We build six-axis industrial robots and want our own servo motor for a main axis: one unit with a holding brake, position feedback and a pinion that drives our reducer. We'd have it made under contract, 6,000 a year, at a works cost of about €600 plus tooling. It needs 16 N m continuous at standstill, 48 N m peak and 3,640 rpm. The inverter gives 165 V, 30 A continuous and 95 A peak. With the power off it must hold 18 N m. The cabinet has a 24 V, 1 A brake output, a resolver board (7 V, 10 kHz) and an input for winding thermistors.

The arm has a 130 mm bore and four M10 bolts on a 189 mm circle, put in from the motor's side. Behind that face there's room for a body 175 mm square and 300 mm long, with the bolts on the square's diagonals. The flange can spread to a 240 mm circle. The pinion has to be module 1.5, 40 teeth, 20 degrees, with 12 mm of face lying 43 to 55 mm in front of the mounting face. It runs in the reducer's oil, and nothing may reach further forward than 70 mm. Our harness ends in a gland plate that wants a 45 x 30 mm opening in the motor's side and four M4 threads at 56 x 31 mm.

It rides on the arm in any attitude, with jolts of 3 g, in shop air up to 40 °C with dust and spray. We need IP65 once the gland plate is on, and 20,000 hours without service. A fitter swaps it on site, so keep it under 25 kg and let the harness unplug.

---

**1. Turn the ratings into loads**

The pinion's pitch radius is 30 mm, so 48 N m gives 48 / 0.030 = 1,600 N at the teeth. The 20° pressure angle adds 582 N of separating force, and the resultant is 1,703 N. At 16 N m it is 568 N. Spur teeth give no axial force, so the axial load comes only from weight, jolts and preload.

**2. Let the stator be the outer wall**

The body is a square of 155 mm with a V recess at each corner. A plain square would cover the M10 bolts: its corner reaches 110 mm from the axis and the bolts sit at 94.5 mm.

- *Round body.* To clear 20 mm washers it could be about 165 mm across. The 11 mm tie holes would then leave only 5 mm of iron behind the slots; here they leave 8 mm.
- *Separate aluminium frame.* An 8 mm wall round this stack makes 171 mm, which fits, but adds about 1.2 kg, another casting and a long bore. The cost aim rules it out.

The sheets' edges are therefore the outside, under 0.3 mm of epoxy paint. Four M8 x 170 screws tie the rear shield through the stack to the front shield, with 19.5 mm of thread in the aluminium; the one that passes through the dowel sleeves has 13.5 mm.

**3. Let the inverter choose the turns**

The stator has 36 slots and six poles, with 95 mm of sheets and a 92 mm bore. At 16 N m the gap shear is 16 / (2π × 0.046² × 0.095) = 12.7 kPa, a moderate value for a closed motor without a fan.

Each phase has six coils of six turns. At 3,640 rpm (182 Hz) it generates 4.44 × 182 × 36 × 2.97 mWb × 0.955 × √3 = 143 V between lines when cold.

- Seven turns a coil would give 167 V, above the supply.
- Five would need 32 A at 16 N m, above the inverter's 30 A.
- Six need 27 A, at an estimated 0.60 N m/A with hot magnets.

Ten 0.8 mm wires in hand make 5.0 mm², so the copper carries 5.4 A/mm².

**4. Keep a 0.6 mm gap true**

Twenty-four NdFeB tiles stand on the rotor in four steps that skew them by one slot. At full speed each 23.5 g tile pulls outward with 0.0235 × 0.0419 × 381² = 143 N. Glue and a 0.4 mm glass bandage hold them, with at most 6 × 143 / (2π × 0.4 × 23.5) = 15 MPa in the glass, which bears hundreds.

The bandage runs 0.6 mm from the bore. Steel plates are welded to both ends of the stack, and their 140 mm spigots are turned true to the bore. Each shield's register is turned in one set-up with its bearing seat.

**5. Locate the rotor beside the brake**

The brake works with a 0.3 mm gap. If the front bearing located the rotor, every length error of the stack and both shields would fall into that gap. The rear bearing (25 x 52 x 15) locates it instead, and a picked shim sets the gap.

The front bearing (35 x 72 x 17) slides against a 300 N wave spring. For a rotor estimated at 6.8 kg, 3 g plus its weight is 267 N, so the rear bearing's play stays taken up at nominal length. A stack 0.3 mm over length eases the spring by 300 × 0.3 / 2.2 = 41 N, to 259 N, which is too little. The spring needs a picked shim or more force, and the rear bearing's life worked out anew.

The pinion overhangs the front bearing by 61.5 mm on a span of 198 mm. That bearing carries 1,703 × 259.5 / 198 = 2,232 N at peak and 744 N at 16 N m. With the spring's preload, the equivalent load at 16 N m is 0.56 × 744 + 2.0 × 300 = 1,017 N. Against a 25.5 kN dynamic rating, that gives about 70,000 h at full speed. The rear bearing (14 kN) takes 176 N radially, and the preload plus the rotor's weight axially: 0.56 × 176 + 1.73 × 367 = 733 N, or about 30,000 h.

**6. Make the pinion a separate piece**

A 63 mm pinion cut on the shaft would stop the seal and front bearing from going on from the front, and the 40 mm core seat blocks them from the rear. A separate pinion also confines case-hardening steel to the teeth and hub, and leaves the shaft in C45.

- The fit is 0.009 to 0.035 mm tight on 24 mm. At its loosest it grips about 75 N m (27 MPa, friction 0.08). Smoothing of the surfaces lowers that, but the key alone carries 48 N m at 4,000 / (28 × 3) = 48 MPa. A circlip keeps the pinion from working its way off the shaft.
- Under the tooth load the shaft's weakest section is the 23.4 mm grinding relief behind the pinion. Bending there is 32 × 1,703 × 39 / (π × 23.4³) = 53 MPa, plus 19 MPa of torsion. A notch factor of 2.5 makes that 156 MPa together, against about 250 MPa for C45 in fatigue.
- Tooth-root stress at peak is 1,600 / (12 × 1.5 × 0.39) = 228 MPa, before dynamic factors. That calls for a case-hardened 16MnCr5 gear.

**7. Keep oil and spray out, and let the harness unplug**

An FKM lip runs on a 34 mm track at 6.5 m/s. The track must be hardened, which the model's shaft doesn't specify yet. The spigot's 2.5 mm O-ring sits in a groove 2 mm deep, a 20 % squeeze.

The connection housing and cover close on 1.5 mm sponge, and metal stops hold it at 1 mm. Two snap-in sockets look toward the cable opening. The resolver has no brushes and the brake coil stands still, so no lead crosses the turning joint. Two M8 threads in the flange jack the motor off its spigot.

**8. Choose processes for 6,000 a year**

- **Shields, housing, cover:** A380 die castings. The volume carries the dies, and little metal is left to cut. They need draft (0.7° to 1.5° outside, mostly 1.5° or 3° inside), walls near 4 mm and 0.6 mm of stock on the machined end faces.
- **Sheets:** 190 to a pack is 1.14 million a year for each core. Progressive dies stamp M400-50A and lock the sheets by half-sheared pegs; laser cutting would be far too slow.
- **Shaft and pinion:** turned; the pinion is hobbed and case-hardened. The shaft seats and the pinion bore are ground. The flanks are left unground to save cost.
- **Slot insulation:** 0.3 mm aramid card, die cut and folded.
- **Gaskets:** die-cut foam.
- **Socket brackets:** stamped and bent S355.
- **Bought:** bearings, seals, brake, size 21 resolver, magnets, wire, sockets, fasteners.

**9. Build order**

1. Weld the stator pack between its plates, turn them, insulate, wind and impregnate.
2. Shrink the rotor pack and end plates on the shaft; fit magnets, bandage and front bearing.
3. Put the rear bearing and brake body in the rear shield. Fit the brake hub, shim and spacer to the shaft, press the shield on, tighten the nut and gauge the gap.
4. Stand the shaft on its rear end. Lower the stator over the rotor, feeding its leads through the grommet, then add the front shield and tie screws.
5. Warm the pinion to 130 °C and press it home. The anvil under the shaft takes the force, so no bearing does.
6. Fit the resolver, turn it to zero and clamp it. Add earth lead, brackets, sockets, housing and cover.
7. Paint, label and fit the flange O-ring.

For a swap, the fitter takes off three cover screws, unplugs the harness, frees the gland plate and removes four bolts. The brake leaves with the motor, so the arm could then fall, and so could the motor's own 21.7 kg. Release for site swaps must wait until the robot has a lock or prop for the arm and a support for the motor, both in place before the bolts come out. Three things have to be worked out with the robot's designers. One is where the arm can be locked or propped in any pose it may stop in, and for what load. Another is what carries the motor's 213 N in that pose while it draws back the 60 mm that free its shaft end. The third is room for that draw: it puts the motor's rear 330 mm behind the face, and the brief gives 300 mm. The model still has neither the lock or prop nor the support.

**10. Check against the brief**

- 16 N m continuous: 27 A of 30 A by calculation; heating at 40 °C to be tested.
- 48 N m peak: about 84 A of 95 A; to be tested.
- 3,640 rpm on 165 V: met without load by calculation, 143 V. Torque there is estimated at 10.5 N m, to be tested.
- Holding: 22 N m by rating against 18 N m, with the power off. Heat weakens the magnet, so the brake's maker has to state its torque when hot. 24 V and 0.9 A of 1 A release it.
- Resolver and thermistor inputs: met; the resolver takes 7 V at 10 kHz, and three PTC thermistors are in series.
- Arm bore, bolts, pinion and gland plate: met; 130 mm spigot, 189 mm bolt circle, 40 teeth of module 1.5 at 43 to 55 mm, M4 at 56 x 31 mm. The cable opening is 45 x 30 mm at its face; draft takes 0.2 mm off inside. The shaft end reaches 60 mm forward, of 70 mm.
- Room: met; body 156 mm square over draft (175 given), 270 mm long (300), flange within a 210 mm circle (240).
- Mass: met, 21.7 kg of 25 kg.
- Any attitude, 3 g: the preload holds at nominal length, 300 N against 267 N, but misses with the longest stack, 259 N. The spring must change as in 5; to be tested, as the margin is thin.
- IP65: to be tested, with the gland plate on.
- 20,000 h: bearing fatigue passes by calculation, about 30,000 h at 300 N of preload; grease, lip and teeth to be tested.
- Site swap: met for harness, bolts and mass; missed for safety, as arm and motor still need holding. Room to draw it back is open: 330 mm against the 300 mm given.
- €600: not costed; that has to be done from quotes before release. The frameless stack, die castings, stamped packs and unground flanks serve it.

The trade-offs I accept:

- Unground flanks keep their hardening distortion, and teeth thinned by 0.12 mm add backlash.
- A new shaft seal means pulling the pinion.
- Three shims are picked for each motor.
- Only paint protects the sheets' edges.
- The housing gasket narrows to 3.3 mm beside the tie-screw pockets.

design.py (build123d, millimetres) builds the pieces and their assembly, and ends with product, the parts list, where each made piece names the folder of its shop programs. Its other words: bodies: what moves as one, the first standing still; joins: how the copies of a body hold; joints: a tree, each at 0 in the pose drawn; after: joints that move first; holds_by: the pair that keeps a setting, or hand, or load; stops: copies that meet at the end of a range; cables: drawn only; order: each copy with the way it comes from, and how far; show: about six seconds of the product at work; stands: false if it is held, hung or bolted down; mounted: what a wall, door or bench holds; part_of: the larger machine; in_place: wound, tied or threaded where it sits; yearly: how many are made in a year; spec: the ratings, loads, sizes and flows of such a product; drives: what moves each axis. Part 1 of 3:

FILE: design.py
"""Six-pole robot servo motor, frame 155, with holding brake, resolver and spur pinion.

Every piece is built about the motor's axis as its Z, with z = 0 at the flange face and +z to the rear.
Seen from the rear, +X is the side of the cable opening and +Y the side of the rating plate.
"""
from functools import cache
from math import acos, atan2, cos, degrees, hypot, pi, radians, sin, sqrt, tan

from build123d import *


# ---- Body section: four flats, with a V recess at each corner
HALF = 77.5
FLAT_HALF = 40
RECESS_SLOPE = 28
CORNER_R = 8
ROOT_R = 4
ROOT = FLAT_HALF + (HALF - FLAT_HALF) * tan(radians(RECESS_SLOPE)) / (1 + tan(radians(RECESS_SLOPE)))
BISECTOR = (90 - RECESS_SLOPE) / 2  # between a flat's normal and the middle of its rounded edge
QUARTERS = (0, 90, 180, 270)

# ---- Stations along the axis
SHEET = 0.5
SHEETS = 190  # at the nominal gauge: both dies measure the strip, and part each pack at its length within 0.3
STACK_FRONT = 45
STACK_PLATE_T = 3  # the sheets are welded between two steel plates, which are then turned true to the bore
CORE_FRONT = STACK_FRONT + STACK_PLATE_T
CORE_LENGTH = SHEETS * SHEET
CORE_REAR = CORE_FRONT + CORE_LENGTH
STACK_REAR = CORE_REAR + STACK_PLATE_T
STACK_COAT = 0.3  # primer and paint over the edges of the sheets
MARK_X, MARK_W, MARK_DEPTH = 9, 2, 0.7  # groove along the top, which shows a sheet laid the wrong way round
SHIELD_BACK = 204.5
GASKET, GASKET_GAP = 1.5, 1  # sponge, squeezed by a third until metal stops meet
HOUSING_FRONT = SHIELD_BACK + GASKET_GAP
HOUSING_BACK = 254.5
COVER_FRONT = HOUSING_BACK + GASKET_GAP
COVER_BACK = 270

# ---- Die castings
WALL = 4
STOCK = 0.6  # on every machined face
OUTER_DRAFT = 0.7
INNER_DRAFT = 1.5
SHORT_DRAFT = 3
CAST_R, CORE_FILLET = 1.5, 0.8
LEAD_IN = 0.5

# ---- Flange
FLANGE_R = 105
FLANGE_HALF = 80.5
FLANGE_T = 14
FLANGE_CORNER_R = 6
FLANGE_EDGE_R, FLANGE_BLEND_R = 1, 2.5
EAR_SLOPE = 23
BOLT_R = 94.5
BOLT_HOLE = 11  # for the robot's four M10
BOLT_ANGLES = (45, 135, 225, 315)
JACK_R = 87
JACK_ANGLES = (142.5, 322.5)
JACK_THREAD = 8
DRAIN_W, DRAIN_DEPTH = 3, 0.8
EJECTOR_D, EJECTOR_DEPTH = 8, 0.2
EJECTORS = ((-84, 43), (-84, -43), (-52, 71), (-52, -71), (42, 85), (42, -85))
FLANGE_POCKET_DEPTH = 8.5  # the mounting face is cored between its rim, ribs and bosses
FLANGE_POCKETS = (((-78, -13), (-78, 13), (-99, 17), (-100.5, 0), (-99, -17)),
                  ((-78, 17), (-78, 57), (-81, 59), (-91, 42), (-98, 21)),
                  ((-98, -21), (-91, -42), (-80, -60), (-69, -56), (-59, -57), (-54, -50), (-78, -41), (-78, -17)),
                  ((54, 50), (76, 41), (76, 61), (68, 56), (59, 57)))
FLANGE_POCKET_PAIRS = (((-50, 54), (-41, 76), (-60, 76), (-56, 68), (-57, 59)),
                       ((2, 77), (40, 78), (50, 54), (57, 59), (56, 68), (62, 79), (39, 92)))
FLANGE_PIN_D = 5  # cored holes where the flange is too narrow for a pocket
FLANGE_PINS = ((-59.5, 53), (59.5, -53), (-73, 44.5), (73, -44.5), (-77, 62.5), (74.5, -59), (-77, -62.5))
SPIGOT_D = 130  # IEC 60072 spigot 130 j6
SPIGOT_L = 10
ORING_CORD = 2.5
ORING_GROOVE_D, ORING_GROOVE_W, ORING_GROOVE_END = 126, 3.6, -1

# ---- Inside the front shield
FRONT_WALL = (-3, 1)
FRONT_FLOOR = 5
FRONT_HUB_D, FRONT_HUB_END = 83, 28
FRONT_RIBS, FRONT_RIB_W, FRONT_RIB_TOP = 8, 3.5, 14
SEAL_BORE, SEAL_D, SEAL_W, SEAL_Z = 34, 48, 8, -9
SEAL_STOP_D = 42
SEAL_OVER, SEAL_LIP_UNDER = 0.25, 0.4
FRONT_BEARING = (35, 72, 17)  # 6207; it slides in its seat, and a wave spring pushes it and the rotor to the rear
FRONT_BALL_D, FRONT_BALL_PLAY = 11.1, 0.02
FRONT_BEARING_Z = 4
FRONT_BEARING_END = FRONT_BEARING_Z + FRONT_BEARING[2]
WAVE_H, WAVE_T, WAVE_W, WAVES = FRONT_BEARING_Z - FRONT_WALL[1], 0.8, 5, 4
WAVE_PRESS = 0.15  # each crest is pressed back by 1.1, and is drawn this far into its seat
CREEP_BORE, CREEP_CORD = 71, 2  # an O-ring round the outer ring keeps it from creeping and knocking in the warm seat
CREEP_GROOVE_D, CREEP_GROOVE_W, CREEP_Z = 75, 2.8, FRONT_BEARING_Z + FRONT_BEARING[2] / 2

# ---- Registers between the stack and both shields
REGISTER_D, REGISTER_PLAY = 140, 0.03
REGISTER_L, REGISTER_DEPTH = 3, 3.5
REGISTER_RIB_R, REGISTER_STOCK = 6, 1  # a rib in the root of each recess; the tie bosses give four more lands
STACK_PLATE_BORE = 135

# ---- Tie screws, at the clockwise edge of each flat
TIE = (69, -35)
TIE_THREAD, TIE_LENGTH, TIE_HOLE = 8, 170, 9
TIE_SEAT = 195.5
TIE_POCKET_R = 8.5
TIE_BOSS_R = 8
TIE_TAP_DEPTH, TIE_DRILL_DEPTH = 23, 27
SLEEVE_D, SLEEVE_WALL, SLEEVE_L = 11, 1, 12  # a DIN 7346 spring sleeve round one of them clocks each shield and earths the stack
SPRING_PIN_OVER = 0.04  # slotted pins are 0.5 over when free, and are drawn almost shut

# ---- Stator
BORE_R = 46
SLOTS = 36
SLOT_TOP_R, SLOT_BOTTOM_R, SLOT_CORNER_R = 47, 63.5, 1.5
SLOT_OPENING = 2
TOOTH_W = 4.2
LOCK_D, LOCK_H, LOCK_OVER = 3, 0.3, 0.02  # half-sheared pegs, by which the die locks each sheet into the next
STATOR_LOCK_R, STATOR_LOCKS = 70, 8
PAPER_T = 0.3  # liners, wedges and phase separators
LINER_OVERHANG = 3
WEDGE_LAP, WEDGE_BEND_R = 5, 0.3  # the wedge's legs lie inside the liner's, which gives 5 of creepage
POLES = 6
COIL_SPAN = 50  # five slots
COIL_STEP = 20  # from a coil to that of the next phase
HEAD_RADII, HEAD_W, HEAD_OVERRUN = (50.2, 64.2), 4.4, 3
HEAD_NECK, HEAD_FOOT, HEAD_TOP = 9, 11, 26
SEPARATOR_ARC, SEPARATOR_PROUD = 48, 1.5
TAIL_D, TAIL_SLEEVE_D = 3.1, 4.1  # the ten wires as a bundle, bare and in their sleeve
LINK_LIFT, LINK_BEND_R = SEPARATOR_PROUD + TAIL_SLEEVE_D / 2, 2
STAR_SIZE = (14, 26, 6)
PHASE_ANGLES = (160, 180, 200)  # the middle phase is connected the other way round
HEAD_END = CORE_REAR + HEAD_TOP

# ---- Rotor
CORE_R = 41.5
CORE_SEAT_D, CORE_SHRINK = 40, 0.04  # the die must hold the bore to 0.01; a key nose backs the fit
CORE_KEY_W, CORE_KEY_DEPTH = 8, 3
CORE_HOLE_D, CORE_HOLE_R = 13, 30  # the pegs lie between these holes
END_SLOT_L, END_CLEAR_D = 5, 3.4  # the pack's last sheet grips one peg in a hole and the opposite one in a slot, and clears the others
MAGNET_T, MAGNET_L, MAGNET_ARC = 3.5, 23.5, 50
MAGNET_STEPS = 4
SKEW_STEP = 360 / SLOTS / MAGNET_STEPS  # one slot over the stack
MAGNET_R = CORE_R + MAGNET_T
BANDAGE_T, BANDAGE_LAP = 0.4, 3
PLATE_T, PLATE_RIM_R = 6, 45.5
PLATE_SHRINK = 0.08  # heat takes 0.03 of it away

# ---- Shaft and pinion
SHAFT_FRONT, SHAFT_END_D = -60, 24  # shaft end 24 x 50 with a DIN 6885 key
SHAFT_SHOULDER = -SPIGOT_L
CENTRE_THREAD, CENTRE_TAP_DEPTH, CENTRE_DRILL_DEPTH = 8, 19, 25  # DIN 332-2
COLLAR_D, RELIEF_W = 44, 1.6
SEAT_OVER = 0.01  # k5 under the bearings
KEY_W, KEY_H, KEY_DEPTH = 8, 7, 4
PINION_KEY_L, PINION_KEY_Z = 36, -35
MODULE, TEETH, PRESSURE_ANGLE, BACKLASH = 1.5, 40, 20, 0.12
PINION_FRONT, PINION_FACE = -55, 12
PINION_HUB_D = 44
# The pinion is warmed to 130 C, below its tempering heat, and pressed home against an anvil under the shaft's rear end, so no bearing takes the force
PINION_OVER = 0.035  # 24 p6 at its upper limit, in a bore of H6: the grip carries the reversing torque, and the key backs it
PINION_RING_GROOVE, PINION_RING_T, PINION_RING_W = (22.9, 1.3), 1.2, 3  # DIN 471
PINION_KEYWAY_TOP = 15.3

# ---- Brake
BRAKE_D, BRAKE_BORE = 90, 46
SHIM = 0.5  # each shim is picked from 0.3 to 0.7, in steps of 0.025
BRAKE_HUB_Z, BRAKE_HUB_L, BRAKE_HUB_D, BRAKE_HUB_PLAY = 153, 24, 42, 0.02
SPACER_Z, SPACER_D, SPACER_PLAY = BRAKE_HUB_Z + BRAKE_HUB_L + SHIM, 33, 0.1
BRAKE_DISC = (155, 160)
BRAKE_LIFT = 0.3
ARMATURE_Z, ARMATURE_T = BRAKE_DISC[1] + BRAKE_LIFT, 7
BRAKE_POLE_Z = ARMATURE_Z + ARMATURE_T
BRAKE_BACK = 198.5
BRAKE_PILOT_L = 4
BRAKE_KEY_L, BRAKE_KEY_Z = 18, BRAKE_HUB_Z + BRAKE_HUB_L / 2
BRAKE_SCREW_R, BRAKE_SCREW_ANGLES = 39.5, (45, 135, 225, 315)
BRAKE_DOWEL_ANGLE, BRAKE_DOWEL_PROUD = 180, 4

# ---- Rear bearing and resolver
# This bearing locates the rotor, next to the brake. A nut clamps its inner ring, the spacer and the brake's hub against the shaft's shoulder,
# and the brake's pilot clamps its outer ring against the shield's. The preload takes up its own play on the side where the brake's gap is least.
REAR_BEARING = (25, 52, 15)  # 6205
REAR_BEARING_Z = BRAKE_BACK + BRAKE_PILOT_L + SHIM
REAR_BEARING_END = REAR_BEARING_Z + REAR_BEARING[2]
BEARING_NIP = 0.03
REAR_SHOULDER_D, REAR_SHOULDER_Z, REAR_SHOULDER_END = 45, REAR_BEARING_END - BEARING_NIP, 222
LOCKNUT_D, LOCKNUT_FACE_D, LOCKNUT_H = 38, 32, 7  # KM 5
REAR_HUB_D, REAR_HUB_END = 62, 238
RESOLVER_Z, RESOLVER_L, RESOLVER_BORE = 226, 20, 17
RESOLVER_D, RESOLVER_SEAT_D = 52.37, 52.4  # size 21
RESOLVER_ROTOR_D = 31
RESOLVER_FLANGE_D, RESOLVER_FLANGE_T = 58, 2.5
RESOLVER_FACE_D = 25
NUT_THREAD, NUT_PITCH, NUT_H = 16, 1.5, 16  # DIN 985
THREAD_RELIEF_W, THREAD_RELIEF = 2.5, 2.3
SHAFT_REAR = 264
CLAMP_R, CLAMP_ANGLES = 33, (0, 120, 240)
CLAMP_D, CLAMP_FOOT_D, CLAMP_T, CLAMP_LIFT = 12, 7.6, 1.5, 0.15
LOBE_R = 3.6

# ---- Rear shield
PLATE_X, PLATE_Z, PLATE_SIZE, PLATE_CORNER_R = 4, 176.5, (33, 50), 2  # rating plate
PLATE_FILM = 0.25
PLATE_FLOOR = HALF - 1
FIELD_Y, FIELD_Z, FIELD_SIZE = -16, 177.5, (28, 29)  # field for the test stamp
FIELD_FLOOR = HALF - 0.8
GROMMET, GROMMET_HOLE = (-58.5, 0), 20
EARTH, LUG_SHEET, LUG_REACH = (-41, 28), 0.8, 8.5  # earth screw and its cable lug
WASHER_T, TOOTHED_T = 0.8, 0.6  # ISO 7089 M4 and DIN 6798 M5
LUG_R, LUG_T = 64, 5  # housing screws, and the floor that they bear on
LUG_BOSS_END = 192
DOWEL, DOWEL_D, DOWEL_HOLE, DOWEL_L = (51.5, 34), 4, 4.2, 10

# ---- Sockets on their brackets
SOCKET_TURN = 20  # both look past the hub toward the cable opening, with 45 free for plug, leads and finger
SOCKET_X, SOCKET_Y, SOCKET_Z = -10, 48, 232
SOCKET_W, SOCKET_H, SOCKET_BACK, SOCKET_FRONT = 21, 31, 12, 16
POWER_PITCH, SIGNAL_PITCH = 10, 6.35
BARB_H, BARB_PLAY = 0.6, 0.2
BRACKET_T, BRACKET_W, BRACKET_FOOT, BRACKET_TOP = 2, 29, 17, 252
BRACKET_SCREW = (-10.5, 7)

# ---- Connection housing
PARTING_Z = 227
BEAD_W, BEAD_H, BEAD_L = 3, 0.5, 60  # trimmed land of the parting line
PAD_Z, PAD_SIZE, PAD_DEPTH = 231.5, (65, 41), 0.5
OPENING, OPENING_R = (45, 30), 3
PAD_SCREWS = (56, 31)  # four M4 for the robot's gland plate
PAD_T = 10
FLOOR_OPENING_R = 58
FLOOR_NOTCH = ((-23, 40), (7, 40), (7, 63.5), (-13, 63.5), (-23, 60))  # passes over a socket
STOP_RING_R, STOP_PAD_R = 65, 5.2  # the screws draw the housing and the cover down on these

# ---- Cover
COVER_SCREWS = ((69, -36), (-36, -69), (-22, 70))
COVER_NOTCH_ANGLES = (-BISECTOR, 270 - BISECTOR, 90)
COVER_SEAT = 261.5
COVER_NOTCH_R = 7.3
COVER_BEVEL = 8.5
COVER_WALL = 3.5
COVER_BOSS_R, COVER_BOSS_CORE = 8, 11
COVER_TAP_DEPTH, COVER_DRILL_DEPTH = 17, 20
TAB_L, TAB_T, TAB_H, TAB_INSET, TAB_LEAD_IN = 16, 2.5, 3, 4.5, 0.8  # pilot tabs

AXIS_HEIGHT = 97  # just over the reach of the flange's lower ear
UP = (Align.CENTER, Align.CENTER, Align.MIN)
DOWN = (Align.CENTER, Align.CENTER, Align.MAX)
PITCHES = {3: 0.5, 4: 0.7, 5: 0.8, 8: 1.25}
CLEAR = {3: 3.4, 4: 4.5, 5: 5.5, 8: 9}


def polar(r, angle):
    return r * cos(radians(angle)), r * sin(radians(angle))


def turned(point, angle):
    x, y = point
    return x * cos(radians(angle)) - y * sin(radians(angle)), x * sin(radians(angle)) + y * cos(radians(angle))


def by_socket(side, x, y):
    """A place beside the upper or the lower socket: x toward its mouth, y away from the axis."""
    return turned((x, side * y), -side * SOCKET_TURN)


def level(z):
    return Plane.XY.offset(z)


TIES = [turned(TIE, a) for a in QUARTERS]
TIE_ANGLES = [a - BISECTOR for a in QUARTERS]  # the way that each pocket opens
SLEEVE = TIES[0]
BOLTS = [polar(BOLT_R, a) for a in BOLT_ANGLES]
JACKS = [polar(JACK_R, a) for a in JACK_ANGLES]
LUGS = [polar(LUG_R, a) for a in BOLT_ANGLES]
DOWELS = [turned(DOWEL, a) for a in (0, 180)]
CLAMPS = [polar(CLAMP_R, a) for a in CLAMP_ANGLES]
BRAKE_SCREWS = [polar(BRAKE_SCREW_R, a) for a in BRAKE_SCREW_ANGLES]
BRAKE_DOWEL = polar(BRAKE_SCREW_R, BRAKE_DOWEL_ANGLE)
BRACKET_SCREWS = [by_socket(side, SOCKET_X - BRACKET_T - BRACKET_SCREW[0], SOCKET_Y + way * BRACKET_SCREW[1]) for side in (1, -1) for way in (1, -1)]
STATOR_PEGS = [polar(STATOR_LOCK_R, k * 360 / STATOR_LOCKS) for k in range(STATOR_LOCKS)]
ROTOR_PEGS = [polar(CORE_HOLE_R, (k + 0.5) * 360 / POLES) for k in range(POLES)]
SLOT_PEG, HOLE_PEG = ROTOR_PEGS[1::POLES // 2]  # on the key's side, and opposite
CLEAR_PEGS = [peg for peg in ROTOR_PEGS if peg not in (SLOT_PEG, HOLE_PEG)]
PAD_HOLES = [(u * PAD_SCREWS[0] / 2, PAD_Z + v * PAD_SCREWS[1] / 2) for u in (1, -1) for v in (1, -1)]
BODY_CORNERS = [turned(p, a) for a in QUARTERS for p in ((HALF, -FLAT_HALF), (HALF, FLAT_HALF), (ROOT, ROOT))]


# ================================================================ Shared sketches and features

def round_off(face, radius):
    """The face with every sharp corner rounded."""
    wire = face.face().outer_wire()
    sharp = []
    for v in wire.vertices():
        a, b = (e.tangent_at(0 if (e @ 0 - Vector(v)).length < 1e-4 else 1) for e in wire.edges() if e.distance_to(v) < 1e-4)
        if a.cross(b).length > 0.02:
            sharp.append(v)
    return Face(wire).fillet_2d(radius, sharp)


@cache
def body_section(inset=0):
    with BuildSketch() as section:
        Polygon(*BODY_CORNERS, align=None)
        fillet([v for v in section.vertices() if abs(abs(v.X) - abs(v.Y)) < 1], ROOT_R)
        fillet([v for v in section.vertices() if max(abs(v.X), abs(v.Y)) > HALF - 0.1], CORNER_R)
        if inset:
            offset(amount=-inset)
    return section.sketch


def boss_sections(centres, angles, radius):
    """Bosses that run out square into the body's wall."""
    return [notch_section(centre, radius, angle, BISECTOR if angle % 90 else 0) for centre, angle in zip(centres, angles)]


def room_section(inset, centres, angles, boss_r):
    """The room inside the body's wall, less its bosses."""
    with BuildSketch() as room:
        add(body_section(inset))
        add(boss_sections(centres, angles, boss_r), mode=Mode.SUBTRACT)
    return round_off(room.sketch, 2)


@cache
def shield_room():
    """The room at a shield's rim, with the lands that its register is turned in."""
    reach = REGISTER_D / 2 - REGISTER_STOCK + REGISTER_RIB_R
    with BuildSketch() as room:
        add(body_section(WALL - 0.5))
        add(boss_sections(TIES, TIE_ANGLES, TIE_BOSS_R), mode=Mode.SUBTRACT)
        add([notch_section(polar(reach, a), REGISTER_RIB_R, a) for a in BOLT_ANGLES], mode=Mode.SUBTRACT)
    return round_off(room.sketch, 2)


def register_bore(z, way):
    """The turned register of a shield whose rim lies at z, as (diameter, z)."""
    return [(REGISTER_D + 2 * LEAD_IN, z), (REGISTER_D, z + way * LEAD_IN), (REGISTER_D, z + way * REGISTER_DEPTH)]


def register(z, way):
    return revolved((0, z), *register_bore(z, way), (0, z + way * REGISTER_DEPTH))


def drafted(face, z0, z1, angle):
    """The face at z0, drawn to z1 and narrowing by the draft."""
    plane = level(z0)
    flat = plane * face.face()
    if (flat.normal_at().Z > 0) != (z1 > z0):
        flat = -flat
    return Solid.extrude_taper(flat, (0, 0, z1 - z0), angle)


def revolved(*points):
    """A solid of revolution about Z, from (diameter, z) corners."""
    with BuildPart() as ring:
        with BuildSketch(Plane.XZ):
            Polygon(*[(d / 2, z) for d, z in points], align=None)
        revolve(axis=Axis.Z)
    return ring.part


def pin(d, z0, z1, angle=INNER_DRAFT):
    """A drafted round, d across at z0."""
    return revolved((0, z0), (d, z0), (d - 2 * abs(z1 - z0) * tan(radians(angle)), z1), (0, z1))


def blunted(core, z, radius=CORE_FILLET):
    """A core whose end at z is rounded, so that it leaves a fillet in the casting."""
    return core.solid().fillet(radius, [edge for face in faces_at(core, z) for edge in face.edges()])


def cored(face, z0, z1, angle, radius=CORE_FILLET):
    return blunted(drafted(face, z0, z1, angle), z1, radius)


def core_pin(d, z0, z1, angle=INNER_DRAFT):
    return blunted(pin(d, z0, z1, angle), z1)


def drilled(d, z0, z1):
    """A hole of full diameter from z0 to z1, with the point of a 140 degree drill."""
    point = d / 2 / tan(radians(70)) * (1 if z1 > z0 else -1)
    return revolved((0, z0), (d, z0), (d, z1), (0, z1 + point))


def countersunk(d, z, way, size=LEAD_IN):
    """The lead-in of a hole that opens at z and runs that way."""
    return revolved((0, z), (d + 2 * size, z), (d, z + way * size), (0, z + way * size))


def tapped(d, z0, way, tap_depth, drill_depth):
    """A blind tapped hole that opens at z0."""
    return drilled(d - PITCHES[d], z0, z0 + way * drill_depth) + pin(d, z0, z0 + way * tap_depth, 0)


def notch_section(centre, radius, angle, flare=0):
    """A round that runs outward at that angle, and widens by the flare on each side."""
    with BuildSketch() as notch:
        with BuildLine():
            back = CenterArc((0, 0), radius, 90 + flare, 180 - 2 * flare)
            Polyline(back @ 1, back @ 1 + (back % 1) * 25, back @ 0 - (back % 0) * 25, back @ 0)
        make_face()
    return Pos(*centre) * Rot(0, 0, angle) * notch.face()


def faces_at(part, z):
    return part.faces().filter_by(Plane.XY).filter_by(lambda f: abs(f.center().Z - z) < 1e-3)


def face_at(part, z):
    return faces_at(part, z).sort_by(SortBy.AREA)[-1]


# ================================================================ Front shield

@cache
def flange_outline():
    """A circle, cut square on three sides, with a pointed ear left standing above and below."""
    ear = (FLANGE_HALF, FLANGE_HALF + FLANGE_HALF * tan(radians(EAR_SLOPE)))
    upper = [ear, (0, FLANGE_HALF), (-2 * FLANGE_R, FLANGE_HALF)]
    with BuildSketch() as outline:
        Polygon(*upper, *[(x, -y) for x, y in reversed(upper)], align=None)
        Circle(FLANGE_R, mode=Mode.INTERSECT)
    return round_off(outline.sketch, FLANGE_CORNER_R)


def flange_pockets():
    with BuildSketch() as pockets:
        for corners in FLANGE_POCKETS:
            Polygon(*corners, align=None)
        for corners in FLANGE_POCKET_PAIRS:
            for side in (1, -1):
                Polygon(*[(x, side * y) for x, y in corners[::side]], align=None)
        fillet(pockets.vertices(), CAST_R)
    return pockets.faces()


def front_body():
    """The body behind the flange, with a blend that narrows where the flange's flats leave no room."""
    swell = (STACK_FRONT - FLANGE_T) * tan(radians(OUTER_DRAFT))
    wall = drafted(body_section(-swell), FLANGE_T, STACK_FRONT + STOCK, OUTER_DRAFT)
    with BuildSketch() as land:
        add(flange_outline())
        offset(amount=-LEAD_IN)
    with BuildPart() as body:
        add(wall)
        with Locations((0, 0, FLANGE_T)):
            Cylinder(FLANGE_R, FLANGE_EDGE_R, align=DOWN)
        fillet(face_at(body, FLANGE_T).inner_wires()[0].edges(), FLANGE_BLEND_R)
        add(drafted(land.sketch, FLANGE_T - FLANGE_EDGE_R, FLANGE_T + FLANGE_BLEND_R + LEAD_IN, 45), mode=Mode.INTERSECT)
        add(wall)
    return body.part


@cache
def front_shield_casting():
    rim = STACK_FRONT + STOCK
    with BuildPart() as room:
        add(cored(shield_room(), rim, FRONT_FLOOR, INNER_DRAFT))
        add(pin(SPIGOT_D - 3 * WALL, FRONT_FLOOR, FRONT_WALL[1], 10))
        add(pin(FRONT_HUB_D + 1.5, FRONT_WALL[1], FRONT_HUB_END), mode=Mode.SUBTRACT)
        with PolarLocations(SPIGOT_D / 2 - 5, FRONT_RIBS):
            add(drafted(Face.make_rect(SPIGOT_D - FRONT_HUB_D, FRONT_RIB_W + 1), FRONT_WALL[1], FRONT_RIB_TOP, SHORT_DRAFT), mode=Mode.SUBTRACT)
        fillet(faces_at(room, FRONT_WALL[1]).edges(), CORE_FILLET)
    with BuildPart() as casting:
        # Flange and body
        add(drafted(flange_outline(), -STOCK, FLANGE_T, INNER_DRAFT))
        fillet(face_at(casting, FLANGE_T).edges(), FLANGE_EDGE_R)
        add(front_body())
        # Spigot, hollowed round the seal's boss
        nose = -SPIGOT_L - STOCK
        add(pin(SPIGOT_D + 3 * STOCK, -STOCK, nose))
        fillet(face_at(casting, -STOCK).inner_wires()[0].edges(), CORE_FILLET)
        hollow = revolved((SEAL_D + 11, nose), (SPIGOT_D - 13, nose), (SPIGOT_D - 15, FRONT_WALL[0]), (SEAL_D + 13, FRONT_WALL[0]))
        add(blunted(hollow, FRONT_WALL[0], CAST_R), mode=Mode.SUBTRACT)
        add(room.part, mode=Mode.SUBTRACT)
        # Cored bores and holes
        add(core_pin(FRONT_BEARING[1] - STOCK, FRONT_HUB_END, FRONT_WALL[1] + STOCK, 1), mode=Mode.SUBTRACT)
        add(core_pin(SEAL_D - STOCK, nose, SEAL_Z + SEAL_W - STOCK, SHORT_DRAFT), mode=Mode.SUBTRACT)
        add(pin(SEAL_STOP_D - STOCK, FRONT_WALL[1] + STOCK, SEAL_Z + SEAL_W - STOCK, SHORT_DRAFT), mode=Mode.SUBTRACT)
        with Locations(*TIES):
            add(core_pin(TIE_THREAD - 1.8, rim, STACK_FRONT - TIE_DRILL_DEPTH + 1), mode=Mode.SUBTRACT)
            add(core_pin(TIE_THREAD, -STOCK, FLANGE_T - 1, SHORT_DRAFT), mode=Mode.SUBTRACT)
        with Locations(*BOLTS):
            add(pin(BOLT_HOLE - STOCK, FLANGE_T, -STOCK), mode=Mode.SUBTRACT)
        with Locations(*JACKS):
            add(pin(JACK_THREAD - 1.8, FLANGE_T, -STOCK), mode=Mode.SUBTRACT)
        with Locations(*FLANGE_PINS):
            add(core_pin(FLANGE_PIN_D, -STOCK, FLANGE_POCKET_DEPTH, SHORT_DRAFT), mode=Mode.SUBTRACT)
        add([cored(pocket, -STOCK, FLANGE_POCKET_DEPTH, SHORT_DRAFT) for pocket in flange_pockets()], mode=Mode.SUBTRACT)
        # Drain grooves from each recess to its bolt hole, and ejector marks
        start = hypot(ROOT, ROOT) + FLANGE_BLEND_R + 1.5
        with PolarLocations((start + BOLT_R) / 2, len(BOLTS), BOLT_ANGLES[0]):
            add(drafted(Face.make_rect(BOLT_R - start, DRAIN_W), FLANGE_T, FLANGE_T - DRAIN_DEPTH, 30), mode=Mode.SUBTRACT)
        with Locations(*EJECTORS):
            add(pin(EJECTOR_D, FLANGE_T, FLANGE_T - EJECTOR_DEPTH, 70), mode=Mode.SUBTRACT)
    return casting.part


def front_shield_bore():
    """The turned bore from the rear, as (diameter, z)."""
    seat = FRONT_BEARING[1]
    return [(seat + 2, FRONT_HUB_END), (seat, FRONT_HUB_END - 1), (seat, FRONT_WALL[1]), (SEAL_STOP_D, FRONT_WALL[1]),
            (SEAL_STOP_D, SEAL_Z + SEAL_W), (SEAL_D, SEAL_Z + SEAL_W), (SEAL_D, SEAL_Z), (SEAL_D + 1, -SPIGOT_L)]


def make_front_shield():
    far, nose = 3 * FLANGE_R, -SPIGOT_L
    with BuildPart() as shield:
        add(front_shield_casting())
        # Stack face and register
        split(bisect_by=level(STACK_FRONT), keep=Keep.BOTTOM)
        add(register(STACK_FRONT, -1), mode=Mode.SUBTRACT)
        # Mounting face, spigot and O-ring groove
        add(revolved((far, 0), (SPIGOT_D, 0), (SPIGOT_D, ORING_GROOVE_END), (ORING_GROOVE_D, ORING_GROOVE_END),
                     (ORING_GROOVE_D, ORING_GROOVE_END - ORING_GROOVE_W), (SPIGOT_D, ORING_GROOVE_END - ORING_GROOVE_W),
                     (SPIGOT_D, nose + 1), (SPIGOT_D - 2, nose), (0, nose), (0, nose - 2), (far, nose - 2)), mode=Mode.SUBTRACT)
        # Bearing seat with its O-ring groove, and seal seat
        add(revolved((0, FRONT_HUB_END), *front_shield_bore(), (0, nose)), mode=Mode.SUBTRACT)
        add(pin(CREEP_GROOVE_D, CREEP_Z - CREEP_GROOVE_W / 2, CREEP_Z + CREEP_GROOVE_W / 2, 0), mode=Mode.SUBTRACT)
        # Bolt holes, jacking threads, tie threads and sleeve seat
        with Locations(*BOLTS):
            Cylinder(BOLT_HOLE / 2, FLANGE_T, align=UP, mode=Mode.SUBTRACT)
        with Locations(*JACKS):
            Cylinder(JACK_THREAD / 2, FLANGE_T, align=UP, mode=Mode.SUBTRACT)
        with Locations(*TIES):
            add(tapped(TIE_THREAD, STACK_FRONT, -1, TIE_TAP_DEPTH, TIE_DRILL_DEPTH), mode=Mode.SUBTRACT)
        with Locations(SLEEVE):
            add(pin(SLEEVE_D, STACK_FRONT, STACK_FRONT - SLEEVE_L / 2, 0), mode=Mode.SUBTRACT)
            add(countersunk(SLEEVE_D, STACK_FRONT, -1, 0.3), mode=Mode.SUBTRACT)
    return shield.part


# ================================================================ Rear shield

def plate_recess(depth):
    """The recess for the rating plate, from its floor outward."""
    with BuildPart() as recess:
        with BuildSketch(Plane((PLATE_X, PLATE_FLOOR, PLATE_Z), x_dir=(1, 0, 0), z_dir=(0, 1, 0))):
            RectangleRounded(PLATE_SIZE[0] + 1, PLATE_SIZE[1] + 1, PLATE_CORNER_R + 0.5)
        extrude(amount=depth)
    return recess.part


def stamp_field(depth):
    """The field for the test stamp, from its floor outward."""
    with BuildPart() as field:
        with BuildSketch(Plane((-FIELD_FLOOR, FIELD_Y, FIELD_Z), x_dir=(0, 1, 0), z_dir=(-1, 0, 0))):
            RectangleRounded(*FIELD_SIZE, 3)
        extrude(amount=depth)
    return field.part


def hub_section(margin, radius):
    """The rear hub, with a lobe for each resolver clamp."""
    with BuildSketch() as hub:
        Circle(REAR_HUB_D / 2 + margin)
        with Locations(*CLAMPS):
            Circle(LOBE_R + margin)
    return round_off(hub.sketch, radius)


BORE_PARTING = REAR_SHOULDER_END + STOCK  # where the two halves of the die meet in the bore


@cache
def rear_shield_room():
    """All that is cored from the front."""
    rim, floor = STACK_REAR - STOCK, BRAKE_BACK - STOCK
    with BuildPart() as room:
        add(cored(shield_room(), rim, floor, INNER_DRAFT))
        for tie, angle in zip(TIES, TIE_ANGLES):
            add(drafted(notch_section(tie, TIE_POCKET_R + WALL - 0.5, angle, BISECTOR), floor, TIE_SEAT - WALL - 1, SHORT_DRAFT), mode=Mode.SUBTRACT)
        for angle in BOLT_ANGLES:
            add(drafted(notch_section(polar(LUG_R, angle), 5.5, angle), floor, LUG_BOSS_END, SHORT_DRAFT), mode=Mode.SUBTRACT)
        add(core_pin(REAR_BEARING[1] - STOCK, floor, REAR_SHOULDER_Z - STOCK))
        add(pin(REAR_SHOULDER_D - STOCK, REAR_SHOULDER_Z - STOCK, BORE_PARTING, SHORT_DRAFT))
        with PolarLocations(REAR_HUB_D / 2, len(CLAMPS)):
            add(core_pin(4.5, floor, floor + 14))
        with Locations(*TIES):
            add(pin(TIE_HOLE - 0.4, rim, TIE_SEAT, 1))
    return room.part


@cache
def rear_shield_casting():
    rim, back, floor = STACK_REAR - STOCK, SHIELD_BACK + STOCK, BRAKE_BACK - STOCK
    with BuildPart() as casting:
        add(drafted(body_section(), rim, back, OUTER_DRAFT))
        # Pockets for the heads of the tie screws
        for tie, angle in zip(TIES, TIE_ANGLES):
            add(cored(notch_section(tie, TIE_POCKET_R + 0.3, angle, BISECTOR), back, TIE_SEAT, SHORT_DRAFT), mode=Mode.SUBTRACT)
        # Hub for the bearing and the resolver
        add(drafted(hub_section(0.5, CAST_R), back, REAR_HUB_END + STOCK, 1))
        fillet(face_at(casting, back).inner_wires()[0].edges(), CORE_FILLET)
        add(rear_shield_room(), mode=Mode.SUBTRACT)
        # Bore and holes that are cored from the rear
        add(core_pin(RESOLVER_SEAT_D - STOCK, REAR_HUB_END + STOCK, BORE_PARTING), mode=Mode.SUBTRACT)
        with Locations(*LUGS):
            add(pin(3.8, back, LUG_BOSS_END), mode=Mode.SUBTRACT)
        with Locations(GROMMET):
            add(pin(GROMMET_HOLE + 0.3, back, floor, SHORT_DRAFT), mode=Mode.SUBTRACT)
        add(plate_recess(2), mode=Mode.SUBTRACT)
        add(stamp_field(2), mode=Mode.SUBTRACT)
    return casting.part


def hub_foot():
    """What the facing of the back leaves standing round the hub."""
    return hub_section(1.5, 5.5)


def rear_shield_bore():
    """The turned bore from the front, as (diameter, z): brake face, seat of pilot and bearing, shoulder, seat of the resolver."""
    seat = REAR_BEARING[1]
    return [(BRAKE_D + 2, BRAKE_BACK), (seat + 2 * LEAD_IN, BRAKE_BACK), (seat, BRAKE_BACK + LEAD_IN), (seat, REAR_SHOULDER_Z), (REAR_SHOULDER_D, REAR_SHOULDER_Z),
            (REAR_SHOULDER_D, REAR_SHOULDER_END), (RESOLVER_SEAT_D, REAR_SHOULDER_END), (RESOLVER_SEAT_D, REAR_HUB_END - LEAD_IN), (RESOLVER_SEAT_D + 2 * LEAD_IN, REAR_HUB_END)]


def make_rear_shield():
    with BuildPart() as shield:
        add(rear_shield_casting())
        # Stack face, register, back face and the hub's end
        split(bisect_by=level(STACK_REAR), keep=Keep.TOP)
        split(bisect_by=level(REAR_HUB_END), keep=Keep.BOTTOM)
        add(register(STACK_REAR, 1), mode=Mode.SUBTRACT)
        with BuildSketch(level(SHIELD_BACK)):
            Circle(2 * HALF)
            add(hub_foot(), mode=Mode.SUBTRACT)
        extrude(amount=STOCK, mode=Mode.SUBTRACT)
        # Brake face and bore
        add(revolved((0, BRAKE_BACK - 1), (BRAKE_D + 2, BRAKE_BACK - 1), *rear_shield_bore(), (0, REAR_HUB_END)), mode=Mode.SUBTRACT)
        # Tie holes and sleeve seat
        with Locations(*TIES):
            add(pin(TIE_HOLE, STACK_REAR, TIE_SEAT, 0), mode=Mode.SUBTRACT)
        with Locations(SLEEVE):
            add(pin(SLEEVE_D, STACK_REAR, STACK_REAR + SLEEVE_L / 2, 0), mode=Mode.SUBTRACT)
            add(countersunk(SLEEVE_D, STACK_REAR, 1, 0.3), mode=Mode.SUBTRACT)
        # Holes in the back wall
        for centres, d in (([*LUGS, EARTH], 5), ([*DOWELS, BRAKE_DOWEL], DOWEL_D), (BRAKE_SCREWS, CLEAR[5]), (BRACKET_SCREWS, 4)):
            with Locations(*centres):
                add(pin(d, LUG_BOSS_END, SHIELD_BACK + STOCK, 0), mode=Mode.SUBTRACT)
        with Locations(*CLAMPS):
            add(tapped(3, REAR_HUB_END, -1, 8, 10), mode=Mode.SUBTRACT)
    return shield.part


# ================================================================ Connection housing

def cable_opening(depth):
    """The harness opening, from inside the wall outward."""
    with BuildPart() as opening:
        with BuildSketch(Plane((HALF - PAD_T - 2, 0, PAD_Z), x_dir=(0, 1, 0), z_dir=(1, 0, 0))):
            RectangleRounded(OPENING[0] - 0.6, OPENING[1] - 0.6, OPENING_R)
        extrude(amount=depth, taper=-INNER_DRAFT)
    return opening.part


def housing_room(boss_r=COVER_BOSS_R):
    return room_section(TAB_INSET - 0.3, COVER_SCREWS, COVER_NOTCH_ANGLES, boss_r)


def gasket_bed(inset, pad_r):
    """The housing's rear face, less the pads under the cover screws."""
    with BuildSketch() as bed:
        add(body_section(inset))
        add(boss_sections(COVER_SCREWS, COVER_NOTCH_ANGLES, pad_r), mode=Mode.SUBTRACT)
    return bed.face()


def housing_floor_opening():
    """The floor leaves room for the hub, the sockets and the grommet."""
    with BuildSketch() as opening:
        Circle(FLOOR_OPENING_R)
        for side in (1, -1):
            Polygon(*[by_socket(side, *corner) for corner in FLOOR_NOTCH[::side]], align=None)
        with Locations(GROMMET):
            Circle(GROMMET_HOLE / 2 + 3)
    return round_off(opening.sketch, 2)


@cache
def housing_inside():
    """All that is cored from the rear."""
    front, back, floor = SHIELD_BACK - STOCK, COVER_FRONT + STOCK, HOUSING_FRONT + LUG_T
    with BuildPart() as room:
        add(cored(housing_room(), back, floor, INNER_DRAFT))
        # The wall is thicker behind the gland plate's screws
        for y in (PAD_SCREWS[0] / 2, -PAD_SCREWS[0] / 2):
            add(drafted(notch_section((HALF - PAD_T + 4, y), 4.6, 0), floor, HOUSING_BACK - 2.5, INNER_DRAFT), mode=Mode.SUBTRACT)
        add(drafted(housing_floor_opening(), floor, front, SHORT_DRAFT))
        with Locations(*LUGS):
            add(pin(CLEAR[5] + 0.3, floor, front))
    return room.part


@cache
def housing_casting():
    front, back = HOUSING_FRONT - STOCK, COVER_FRONT + STOCK
    with BuildPart() as casting:
        add(drafted(body_section(), PARTING_Z, front, OUTER_DRAFT))
        add(drafted(body_section(), PARTING_Z, back, OUTER_DRAFT))
        # Stops that limit the squeeze of both gaskets
        add(pin(2 * STOP_RING_R + 3 * STOCK, front, front - GASKET_GAP, 20))
        add(drafted(gasket_bed(-2, STOP_PAD_R + STOCK / 2), back, back - GASKET_GAP, 20), mode=Mode.SUBTRACT)
        # Land along the parting line
        for a, b in zip(BODY_CORNERS, BODY_CORNERS[1:] + BODY_CORNERS[:1]):
            middle, side = (Vector(a) + Vector(b)) / 2, Vector(b) - Vector(a)
            out = side.normalized().cross(Vector(0, 0, 1))
            if max(out.X, out.Y) < 0.99:
                with BuildSketch(Plane(middle - out * BEAD_H + Vector(0, 0, PARTING_Z), x_dir=(0, 0, 1), z_dir=out)):
                    Rectangle(BEAD_W + 1, min(BEAD_L, side.length - CORNER_R))
                extrude(amount=2 * BEAD_H, taper=35)
        add(housing_inside(), mode=Mode.SUBTRACT)
        add(cable_opening(PAD_T + 4), mode=Mode.SUBTRACT)
        with Locations(*COVER_SCREWS):
            add(core_pin(6.4, back, COVER_FRONT - COVER_DRILL_DEPTH + 1), mode=Mode.SUBTRACT)
            add(core_pin(COVER_BOSS_CORE, front, COVER_FRONT - COVER_DRILL_DEPTH - WALL), mode=Mode.SUBTRACT)
        with Locations(*DOWELS):
            add(countersunk(DOWEL_HOLE, SHIELD_BACK - STOCK, 1, STOCK + 0.3), mode=Mode.SUBTRACT)
    return casting.part


def make_connection_housing():
    pad = Plane((HALF - PAD_DEPTH, 0, 0), x_dir=(0, 1, 0), z_dir=(1, 0, 0))
    with BuildPart() as housing:
        add(housing_casting())
        # Stops, and the gaskets' beds below them
        split(bisect_by=level(SHIELD_BACK), keep=Keep.TOP)
        split(bisect_by=level(COVER_FRONT), keep=Keep.BOTTOM)
        add(tube(2 * STOP_RING_R, 3 * HALF, SHIELD_BACK, HOUSING_FRONT), mode=Mode.SUBTRACT)
        extrude(level(HOUSING_BACK) * gasket_bed(-2, STOP_PAD_R), amount=GASKET_GAP, dir=(0, 0, 1), mode=Mode.SUBTRACT)
        with Locations(*DOWELS):
            add(pin(DOWEL_HOLE, SHIELD_BACK, HOUSING_FRONT + LUG_T, 0), mode=Mode.SUBTRACT)
        with Locations(*COVER_SCREWS):
            add(tapped(8, COVER_FRONT, -1, COVER_TAP_DEPTH, COVER_DRILL_DEPTH), mode=Mode.SUBTRACT)
        # Bare pad for the gland plate
        with BuildSketch(pad):
            with Locations((0, PAD_Z)):
                RectangleRounded(*PAD_SIZE, 4)
        extrude(amount=2, mode=Mode.SUBTRACT)
        with Locations(pad):
            with Locations(*PAD_HOLES):
                add(tapped(4, 0, -1, 6, 7.5), mode=Mode.SUBTRACT)
    return housing.part


# ================================================================ Cover

def cover_bevel(inset):
    """What the bevel takes off the edge on the flange's arched side."""
    x, z = -HALF + inset * sqrt(2), COVER_BACK - COVER_BEVEL
    with BuildPart() as wedge:
        with BuildSketch(Plane.XZ):
            Polygon((x - 10, z - 10), (x + 20, z + 20), (x - 10, z + 20), align=None)
        extrude(amount=HALF, both=True)
    return wedge.part


@cache
def cover_room():
    """All that is cored from the front."""
    rim, ceiling = COVER_FRONT - STOCK, COVER_BACK - COVER_WALL
    with BuildPart() as room:
        add(drafted(room_section(WALL, COVER_SCREWS, COVER_NOTCH_ANGLES, COVER_NOTCH_R + 2.5), rim, ceiling, SHORT_DRAFT))
        add(cover_bevel(COVER_WALL), mode=Mode.SUBTRACT)
        fillet(face_at(room, ceiling).edges(), CORE_FILLET)
        with Locations(*COVER_SCREWS):
            add(pin(CLEAR[8] - 0.4, rim, COVER_SEAT, SHORT_DRAFT))
    return room.part


@cache
def cover_casting():
    rim, ceiling = COVER_FRONT - STOCK, COVER_BACK - COVER_WALL
    with BuildPart() as casting:
        add(drafted(body_section(0.2), rim, COVER_BACK, 1.3))
        add(cover_bevel(0), mode=Mode.SUBTRACT)
        ends = casting.faces().filter_by(lambda f: f.normal_at().Z > 0.5)
        fillet([e for f in ends for e in f.edges()], CAST_R)
        for centre, angle in zip(COVER_SCREWS, COVER_NOTCH_ANGLES):
            add(cored(notch_section(centre, COVER_NOTCH_R + 0.3, angle, 20 if angle % 90 else 0), COVER_BACK, COVER_SEAT, SHORT_DRAFT, 0.6), mode=Mode.SUBTRACT)
        add(cover_room(), mode=Mode.SUBTRACT)
        # Pilot tabs that enter the housing
        for angle in QUARTERS:
            tab = Rot(0, 0, angle) * Pos(HALF - TAB_INSET - TAB_T / 2 + 0.5, 0) * Face.make_rect(TAB_T + 2, TAB_L)
            add(drafted(tab, ceiling if angle != 180 else COVER_SEAT + 2, COVER_FRONT - TAB_H, INNER_DRAFT))
    return casting.part


def make_cover():
    with BuildPart() as skim:
        with Locations((0, 0, COVER_FRONT)):
            Box(3 * HALF, 3 * HALF, 2 * TAB_H, align=DOWN)
            with PolarLocations(HALF - TAB_INSET - TAB_T, 4):
                Box(2 * TAB_T, TAB_L + 1, 2 * TAB_H, align=DOWN, mode=Mode.SUBTRACT)
    with BuildPart() as cover:
        add(cover_casting())
        add(skim.part, mode=Mode.SUBTRACT)
        tips = faces_at(cover, COVER_FRONT - TAB_H)
        chamfer([tip.edges().sort_by(Axis((0, 0, 0), tip.center()))[-1] for tip in tips], TAB_LEAD_IN)
        with Locations(*COVER_SCREWS):
            add(pin(CLEAR[8], COVER_FRONT, COVER_SEAT, 0), mode=Mode.SUBTRACT)
    return cover.part


# ================================================================ Gaskets and rating plate

def make_housing_gasket():
    with BuildPart() as gasket:
        with BuildSketch():
            add(body_section(0.8))
            Circle(STOP_RING_R + 0.3, mode=Mode.SUBTRACT)
            with Locations(GROMMET):
                Circle(GROMMET_HOLE / 2 + 2.5, mode=Mode.SUBTRACT)
            with Locations(*LUGS):
                Circle(CLEAR[5] / 2 + 0.5, mode=Mode.SUBTRACT)
            add(boss_sections(TIES, TIE_ANGLES, TIE_POCKET_R + 0.3), mode=Mode.SUBTRACT)
        extrude(amount=GASKET)
    return gasket.part


def make_cover_gasket():
    """It passes inside the screws, so that their holes lie outside the seal."""
    with BuildPart() as gasket:
        with BuildSketch():
            add(gasket_bed(0.6, STOP_PAD_R + 0.2))
            add(housing_room(COVER_BOSS_R + 0.5), mode=Mode.SUBTRACT)
        extrude(amount=GASKET)
    return gasket.part


def make_rating_plate():
    with BuildPart() as plate:
        with BuildSketch():
            RectangleRounded(*PLATE_SIZE, PLATE_CORNER_R)
        extrude(amount=PLATE_FILM)
    return plate.part


# ================================================================ Stator

def slot_half_width(r, inset=0):
    half = radians(180 / SLOTS)
    return r * tan(half) - (TOOTH_W / 2 + inset) / cos(half)


def slot_corners(inset=0, top=SLOT_TOP_R, bottom=None):
    """A slot on +X, between teeth with parallel flanks."""
    bottom = bottom or SLOT_BOTTOM_R - inset
    return [(top, -slot_half_width(top, inset)), (bottom, -slot_half_width(bottom, inset)), (bottom, slot_half_width(bottom, inset)), (top, slot_half_width(top, inset))]


def slot_section(inset=0, top=SLOT_TOP_R):
    with BuildSketch() as slot:
        Polygon(*slot_corners(inset, top), align=None)
        fillet(slot.vertices().group_by(Axis.X)[-1], SLOT_CORNER_R - inset)
    return slot.face()


def wedge_section(inset=0):
    """The slot's mouth end inside the liner, as far as the wedge's legs reach."""
    with BuildSketch() as end:
        Polygon(*slot_corners(PAPER_T + inset, SLOT_TOP_R + inset, SLOT_TOP_R + WEDGE_LAP), align=None)
        fillet(end.vertices().group_by(Axis.X)[0], WEDGE_BEND_R + PAPER_T - inset)
    return end.face()

def stack_section(inset):
    """The body's section with the groove along its top."""
    top = HALF - inset
    with BuildSketch() as section:
        add(body_section(inset))
        Polygon((MARK_X - MARK_W / 2, top), (MARK_X, top - MARK_DEPTH), (MARK_X + MARK_W / 2, top), align=None, mode=Mode.SUBTRACT)
    return section.face()


def slot_punch():
    """A slot with its mouth, which runs on into the bore."""
    with BuildSketch() as punch:
        add(slot_section())
        with Locations((BORE_R, 0)):
            Rectangle(2 * (SLOT_TOP_R - BORE_R), SLOT_OPENING)
    return punch.face()


STACK_HOLE = SLEEVE_D + 0.1


def lamination(section, pegs, last):
    """A sheet with a pit in front and a peg behind at each of those places; the last of a pack is pierced there."""
    with BuildPart() as sheet:
        extrude(section, amount=SHEET, dir=(0, 0, 1))
        with Locations(*pegs):
            Cylinder(LOCK_D / 2, SHEET if last else LOCK_H, align=UP, mode=Mode.SUBTRACT)
            if not last:
                with Locations((0, 0, SHEET)):
                    Cylinder((LOCK_D + LOCK_OVER) / 2, LOCK_H, align=UP)
    return sheet.part


def stator_section():
    with BuildSketch() as section:
        add(stack_section(STACK_COAT))
        Circle(BORE_R, mode=Mode.SUBTRACT)
        with PolarLocations(0, SLOTS):
            add(slot_punch(), mode=Mode.SUBTRACT)
        with Locations(*TIES):
            Circle(STACK_HOLE / 2, mode=Mode.SUBTRACT)
    return section.face()


def make_stator_lamination():
    return lamination(stator_section(), STATOR_PEGS, False)


def make_stator_end_lamination():
    return lamination(stator_section(), STATOR_PEGS, True)


def stack_plate_section():
    with BuildSketch() as section:
        add(stack_section(STACK_COAT))
        Circle(STACK_PLATE_BORE / 2, mode=Mode.SUBTRACT)
    return section.face()


def spigot_profile(way):
    """A stack plate's spigot as (diameter, z), from its tip to the face that the shield bears on."""
    d, tip = REGISTER_D - REGISTER_PLAY, STACK_PLATE_T + REGISTER_L
    return [(d - 2 * LEAD_IN, way * tip), (d, way * (tip - LEAD_IN)), (d, way * STACK_PLATE_T)]


def stack_plate(way):
    """It lies on the sheets at z = 0, and its spigot points that way."""
    face, tip = way * STACK_PLATE_T, way * (STACK_PLATE_T + REGISTER_L)
    with BuildPart() as plate:
        extrude(stack_plate_section(), amount=STACK_PLATE_T, dir=(0, 0, way))
        add(revolved((STACK_PLATE_BORE, face), (STACK_PLATE_BORE, tip), *spigot_profile(way)))
        with Locations(*TIES):
            add(pin(SLEEVE_D, 0, face, 0), mode=Mode.SUBTRACT)
    return plate.part


def make_front_stack_plate():
    return stack_plate(-1)


def make_rear_stack_plate():
    return stack_plate(1)


def make_stack_coating():
    with BuildPart() as coating:
        with BuildSketch():
            add(stack_section(0))
            add(stack_section(STACK_COAT), mode=Mode.SUBTRACT)
        extrude(amount=STACK_REAR - STACK_FRONT)
    return coating.part


LINER_L = CORE_LENGTH + 2 * LINER_OVERHANG


def make_slot_liner():
    with BuildPart() as liner:
        with BuildSketch():
            add(slot_section())
            add(slot_section(PAPER_T), mode=Mode.SUBTRACT)
        extrude(amount=LINER_L)
    return liner.part


def make_slot_wedge():
    with BuildPart() as wedge:
        with BuildSketch():
            add(wedge_section())
            add(wedge_section(PAPER_T), mode=Mode.SUBTRACT)
        extrude(amount=LINER_L)
    return wedge.part


def head_radius(angle):
    """A coil's end turn runs outward as it passes over its neighbours."""
    inner, outer = HEAD_RADII
    return inner + (outer - inner) * (angle + HEAD_OVERRUN) / (COIL_SPAN + 2 * HEAD_OVERRUN)


def head_point(angle):
    return polar(head_radius(angle), angle)


HEAD_PATH = Edge.make_three_point_arc(*[head_point(a) for a in (-HEAD_OVERRUN, COIL_SPAN / 2, COIL_SPAN + HEAD_OVERRUN)])


def coil():
    """Six turns of ten 0.8 mm wires, which fill 41 % of the lined slot, centred on z = 0; drawn as one solid"""
    end = CORE_LENGTH / 2
    with BuildSketch() as side:
        add(slot_section(PAPER_T, SLOT_TOP_R + WEDGE_LAP))
        add(wedge_section(PAPER_T))
    with BuildPart() as half:
        with BuildSketch(level(end + HEAD_FOOT)):
            SlotArc(HEAD_PATH, HEAD_W)
        extrude(amount=HEAD_TOP - HEAD_FOOT)
        fillet(half.edges().group_by(Axis.Z)[-1], 1.3)
        for angle in (0, COIL_SPAN):
            extrude(Rot(0, 0, angle) * side.face(), amount=end + LINER_OVERHANG + 0.5, dir=(0, 0, 1))
            r = head_radius(angle)
            with BuildSketch(level(end + LINER_OVERHANG + 0.5).rotated((0, 0, angle))):
                Polygon(*slot_corners(2 * PAPER_T + 0.2, SLOT_TOP_R + 1), align=None)
            with BuildSketch(level(end + HEAD_NECK).rotated((0, 0, angle))):
                Polygon((r - 2.8, -3), (r + 1.1, -3), (r + 2.6, 3), (r - 1.3, 3), align=None)
            loft(ruled=True)
            extrude(faces_at(half, end + HEAD_NECK).sort_by_distance(head_point(angle))[0], amount=HEAD_FOOT - HEAD_NECK)
        mirror(about=Plane.XY)
    return half.part


LINK_ENDS = Vector(head_point(COIL_SPAN)), Vector(turned(head_point(0), 360 / POLES))
LINK_SPAN = (LINK_ENDS[1] - LINK_ENDS[0]).length
LINK_PLACE = Location(Plane((LINK_ENDS[0] + LINK_ENDS[1]) / 2, x_dir=LINK_ENDS[1] - LINK_ENDS[0], z_dir=(0, 0, 1)))


def make_phase_winding():
    """Six coils in series, one for each pole and each wound against the last, joined by links over the rear head."""
    top, step, x = CORE_LENGTH / 2 + HEAD_TOP, 360 / POLES, LINK_SPAN / 2
    with BuildPart() as link:
        with BuildLine(Plane.XZ):
            FilletPolyline((-x, top - 3), (-x, top + LINK_LIFT), (x, top + LINK_LIFT), (x, top - 3), radius=LINK_BEND_R)
        with BuildSketch(Plane((-x, 0, top - 3))):
            Circle(TAIL_D / 2)
        sweep()
    with BuildPart() as winding:
        with PolarLocations(0, POLES):
            add(coil())
        with PolarLocations(0, POLES - 1, angular_range=360 - step):
            add(LINK_PLACE * link.part)
    return winding.part


def make_link_sleeve():
    reach = LINK_SPAN / 2 - LINK_BEND_R
    return tube(TAIL_D, TAIL_SLEEVE_D, -reach, reach)


SEPARATOR_H = HEAD_TOP + SEPARATOR_PROUD - HEAD_NECK
SEPARATOR_R = HEAD_PATH.radius - (HEAD_W + PAPER_T) / 2


def make_phase_separator():
    """It stands between the end turns of two phases, and overlaps them on every side."""
    with BuildPart() as separator:
        with BuildSketch(Plane.XZ.rotated((0, 0, -SEPARATOR_ARC / 2))):
            with Locations((SEPARATOR_R, 0)):
                Rectangle(PAPER_T, SEPARATOR_H, align=(Align.CENTER, Align.MIN))
        revolve(axis=Axis.Z, revolution_arc=SEPARATOR_ARC)
    return separator.part


THERMISTOR_SIZE = (3, 8, 3)


def make_thermistor():
    with BuildPart() as bead:
        Box(*THERMISTOR_SIZE, align=UP)
        fillet(bead.edges().filter_by(Axis.Z), 1)
    return bead.part


def make_star_point():
    with BuildPart() as sleeve:
        Box(*STAR_SIZE, align=UP)
        fillet(sleeve.edges().filter_by(Axis.Y), 1.5)
    return sleeve.part


def spring_pin(d, wall, length):
    """A slotted pin with a lead-in at each end."""
    d, bore = d + SPRING_PIN_OVER, d - 2 * wall
    with BuildPart() as sleeve:
        add(revolved((bore, 0), (d - wall, 0), (d, wall), (d, length - wall), (d - wall, length), (bore, length)))
        Box(d, wall / 2, length, align=(Align.MIN, Align.CENTER, Align.MIN), mode=Mode.SUBTRACT)
    return sleeve.part


def make_dowel_sleeve():
    return spring_pin(SLEEVE_D, SLEEVE_WALL, SLEEVE_L)


# ================================================================ Rotor

CORE_SEAT_Z = CORE_FRONT - PLATE_T
NUT_Z = RESOLVER_Z + RESOLVER_L
# Shaft steps from the front: diameter, and the z at which each ends
SHAFT_STEPS = [(SHAFT_END_D + PINION_OVER, SHAFT_SHOULDER), (SEAL_BORE, FRONT_BEARING_Z - 2), (FRONT_BEARING[0] + SEAT_OVER, FRONT_BEARING_END),
               (COLLAR_D, CORE_SEAT_Z), (CORE_SEAT_D + CORE_SHRINK, BRAKE_HUB_Z), (REAR_BEARING[0] + SEAT_OVER, REAR_BEARING_END - THREAD_RELIEF_W),
               (REAR_BEARING[0], RESOLVER_Z - SHIM), (RESOLVER_BORE - 0.02, NUT_Z - 3), (NUT_THREAD, SHAFT_REAR)]
# Grooves: diameter, from z, width
SHAFT_GROOVES = [(PINION_RING_GROOVE[0], PINION_FRONT - PINION_RING_GROOVE[1], PINION_RING_GROOVE[1]),
                 # Reliefs of both threads
                 (REAR_BEARING[0] - THREAD_RELIEF, REAR_BEARING_END - THREAD_RELIEF_W, THREAD_RELIEF_W), (NUT_THREAD - THREAD_RELIEF, NUT_Z - 3, THREAD_RELIEF_W),
                 # Reliefs for the grinding wheel
                 (SHAFT_END_D - 0.6, SHAFT_SHOULDER - RELIEF_W, RELIEF_W), (FRONT_BEARING[0] - 0.6, FRONT_BEARING_END - RELIEF_W, RELIEF_W),
                 (CORE_SEAT_D - 0.6, CORE_SEAT_Z, RELIEF_W), (REAR_BEARING[0] - 0.6, BRAKE_HUB_Z, RELIEF_W), (RESOLVER_BORE - 0.6, RESOLVER_Z - SHIM, RELIEF_W)]
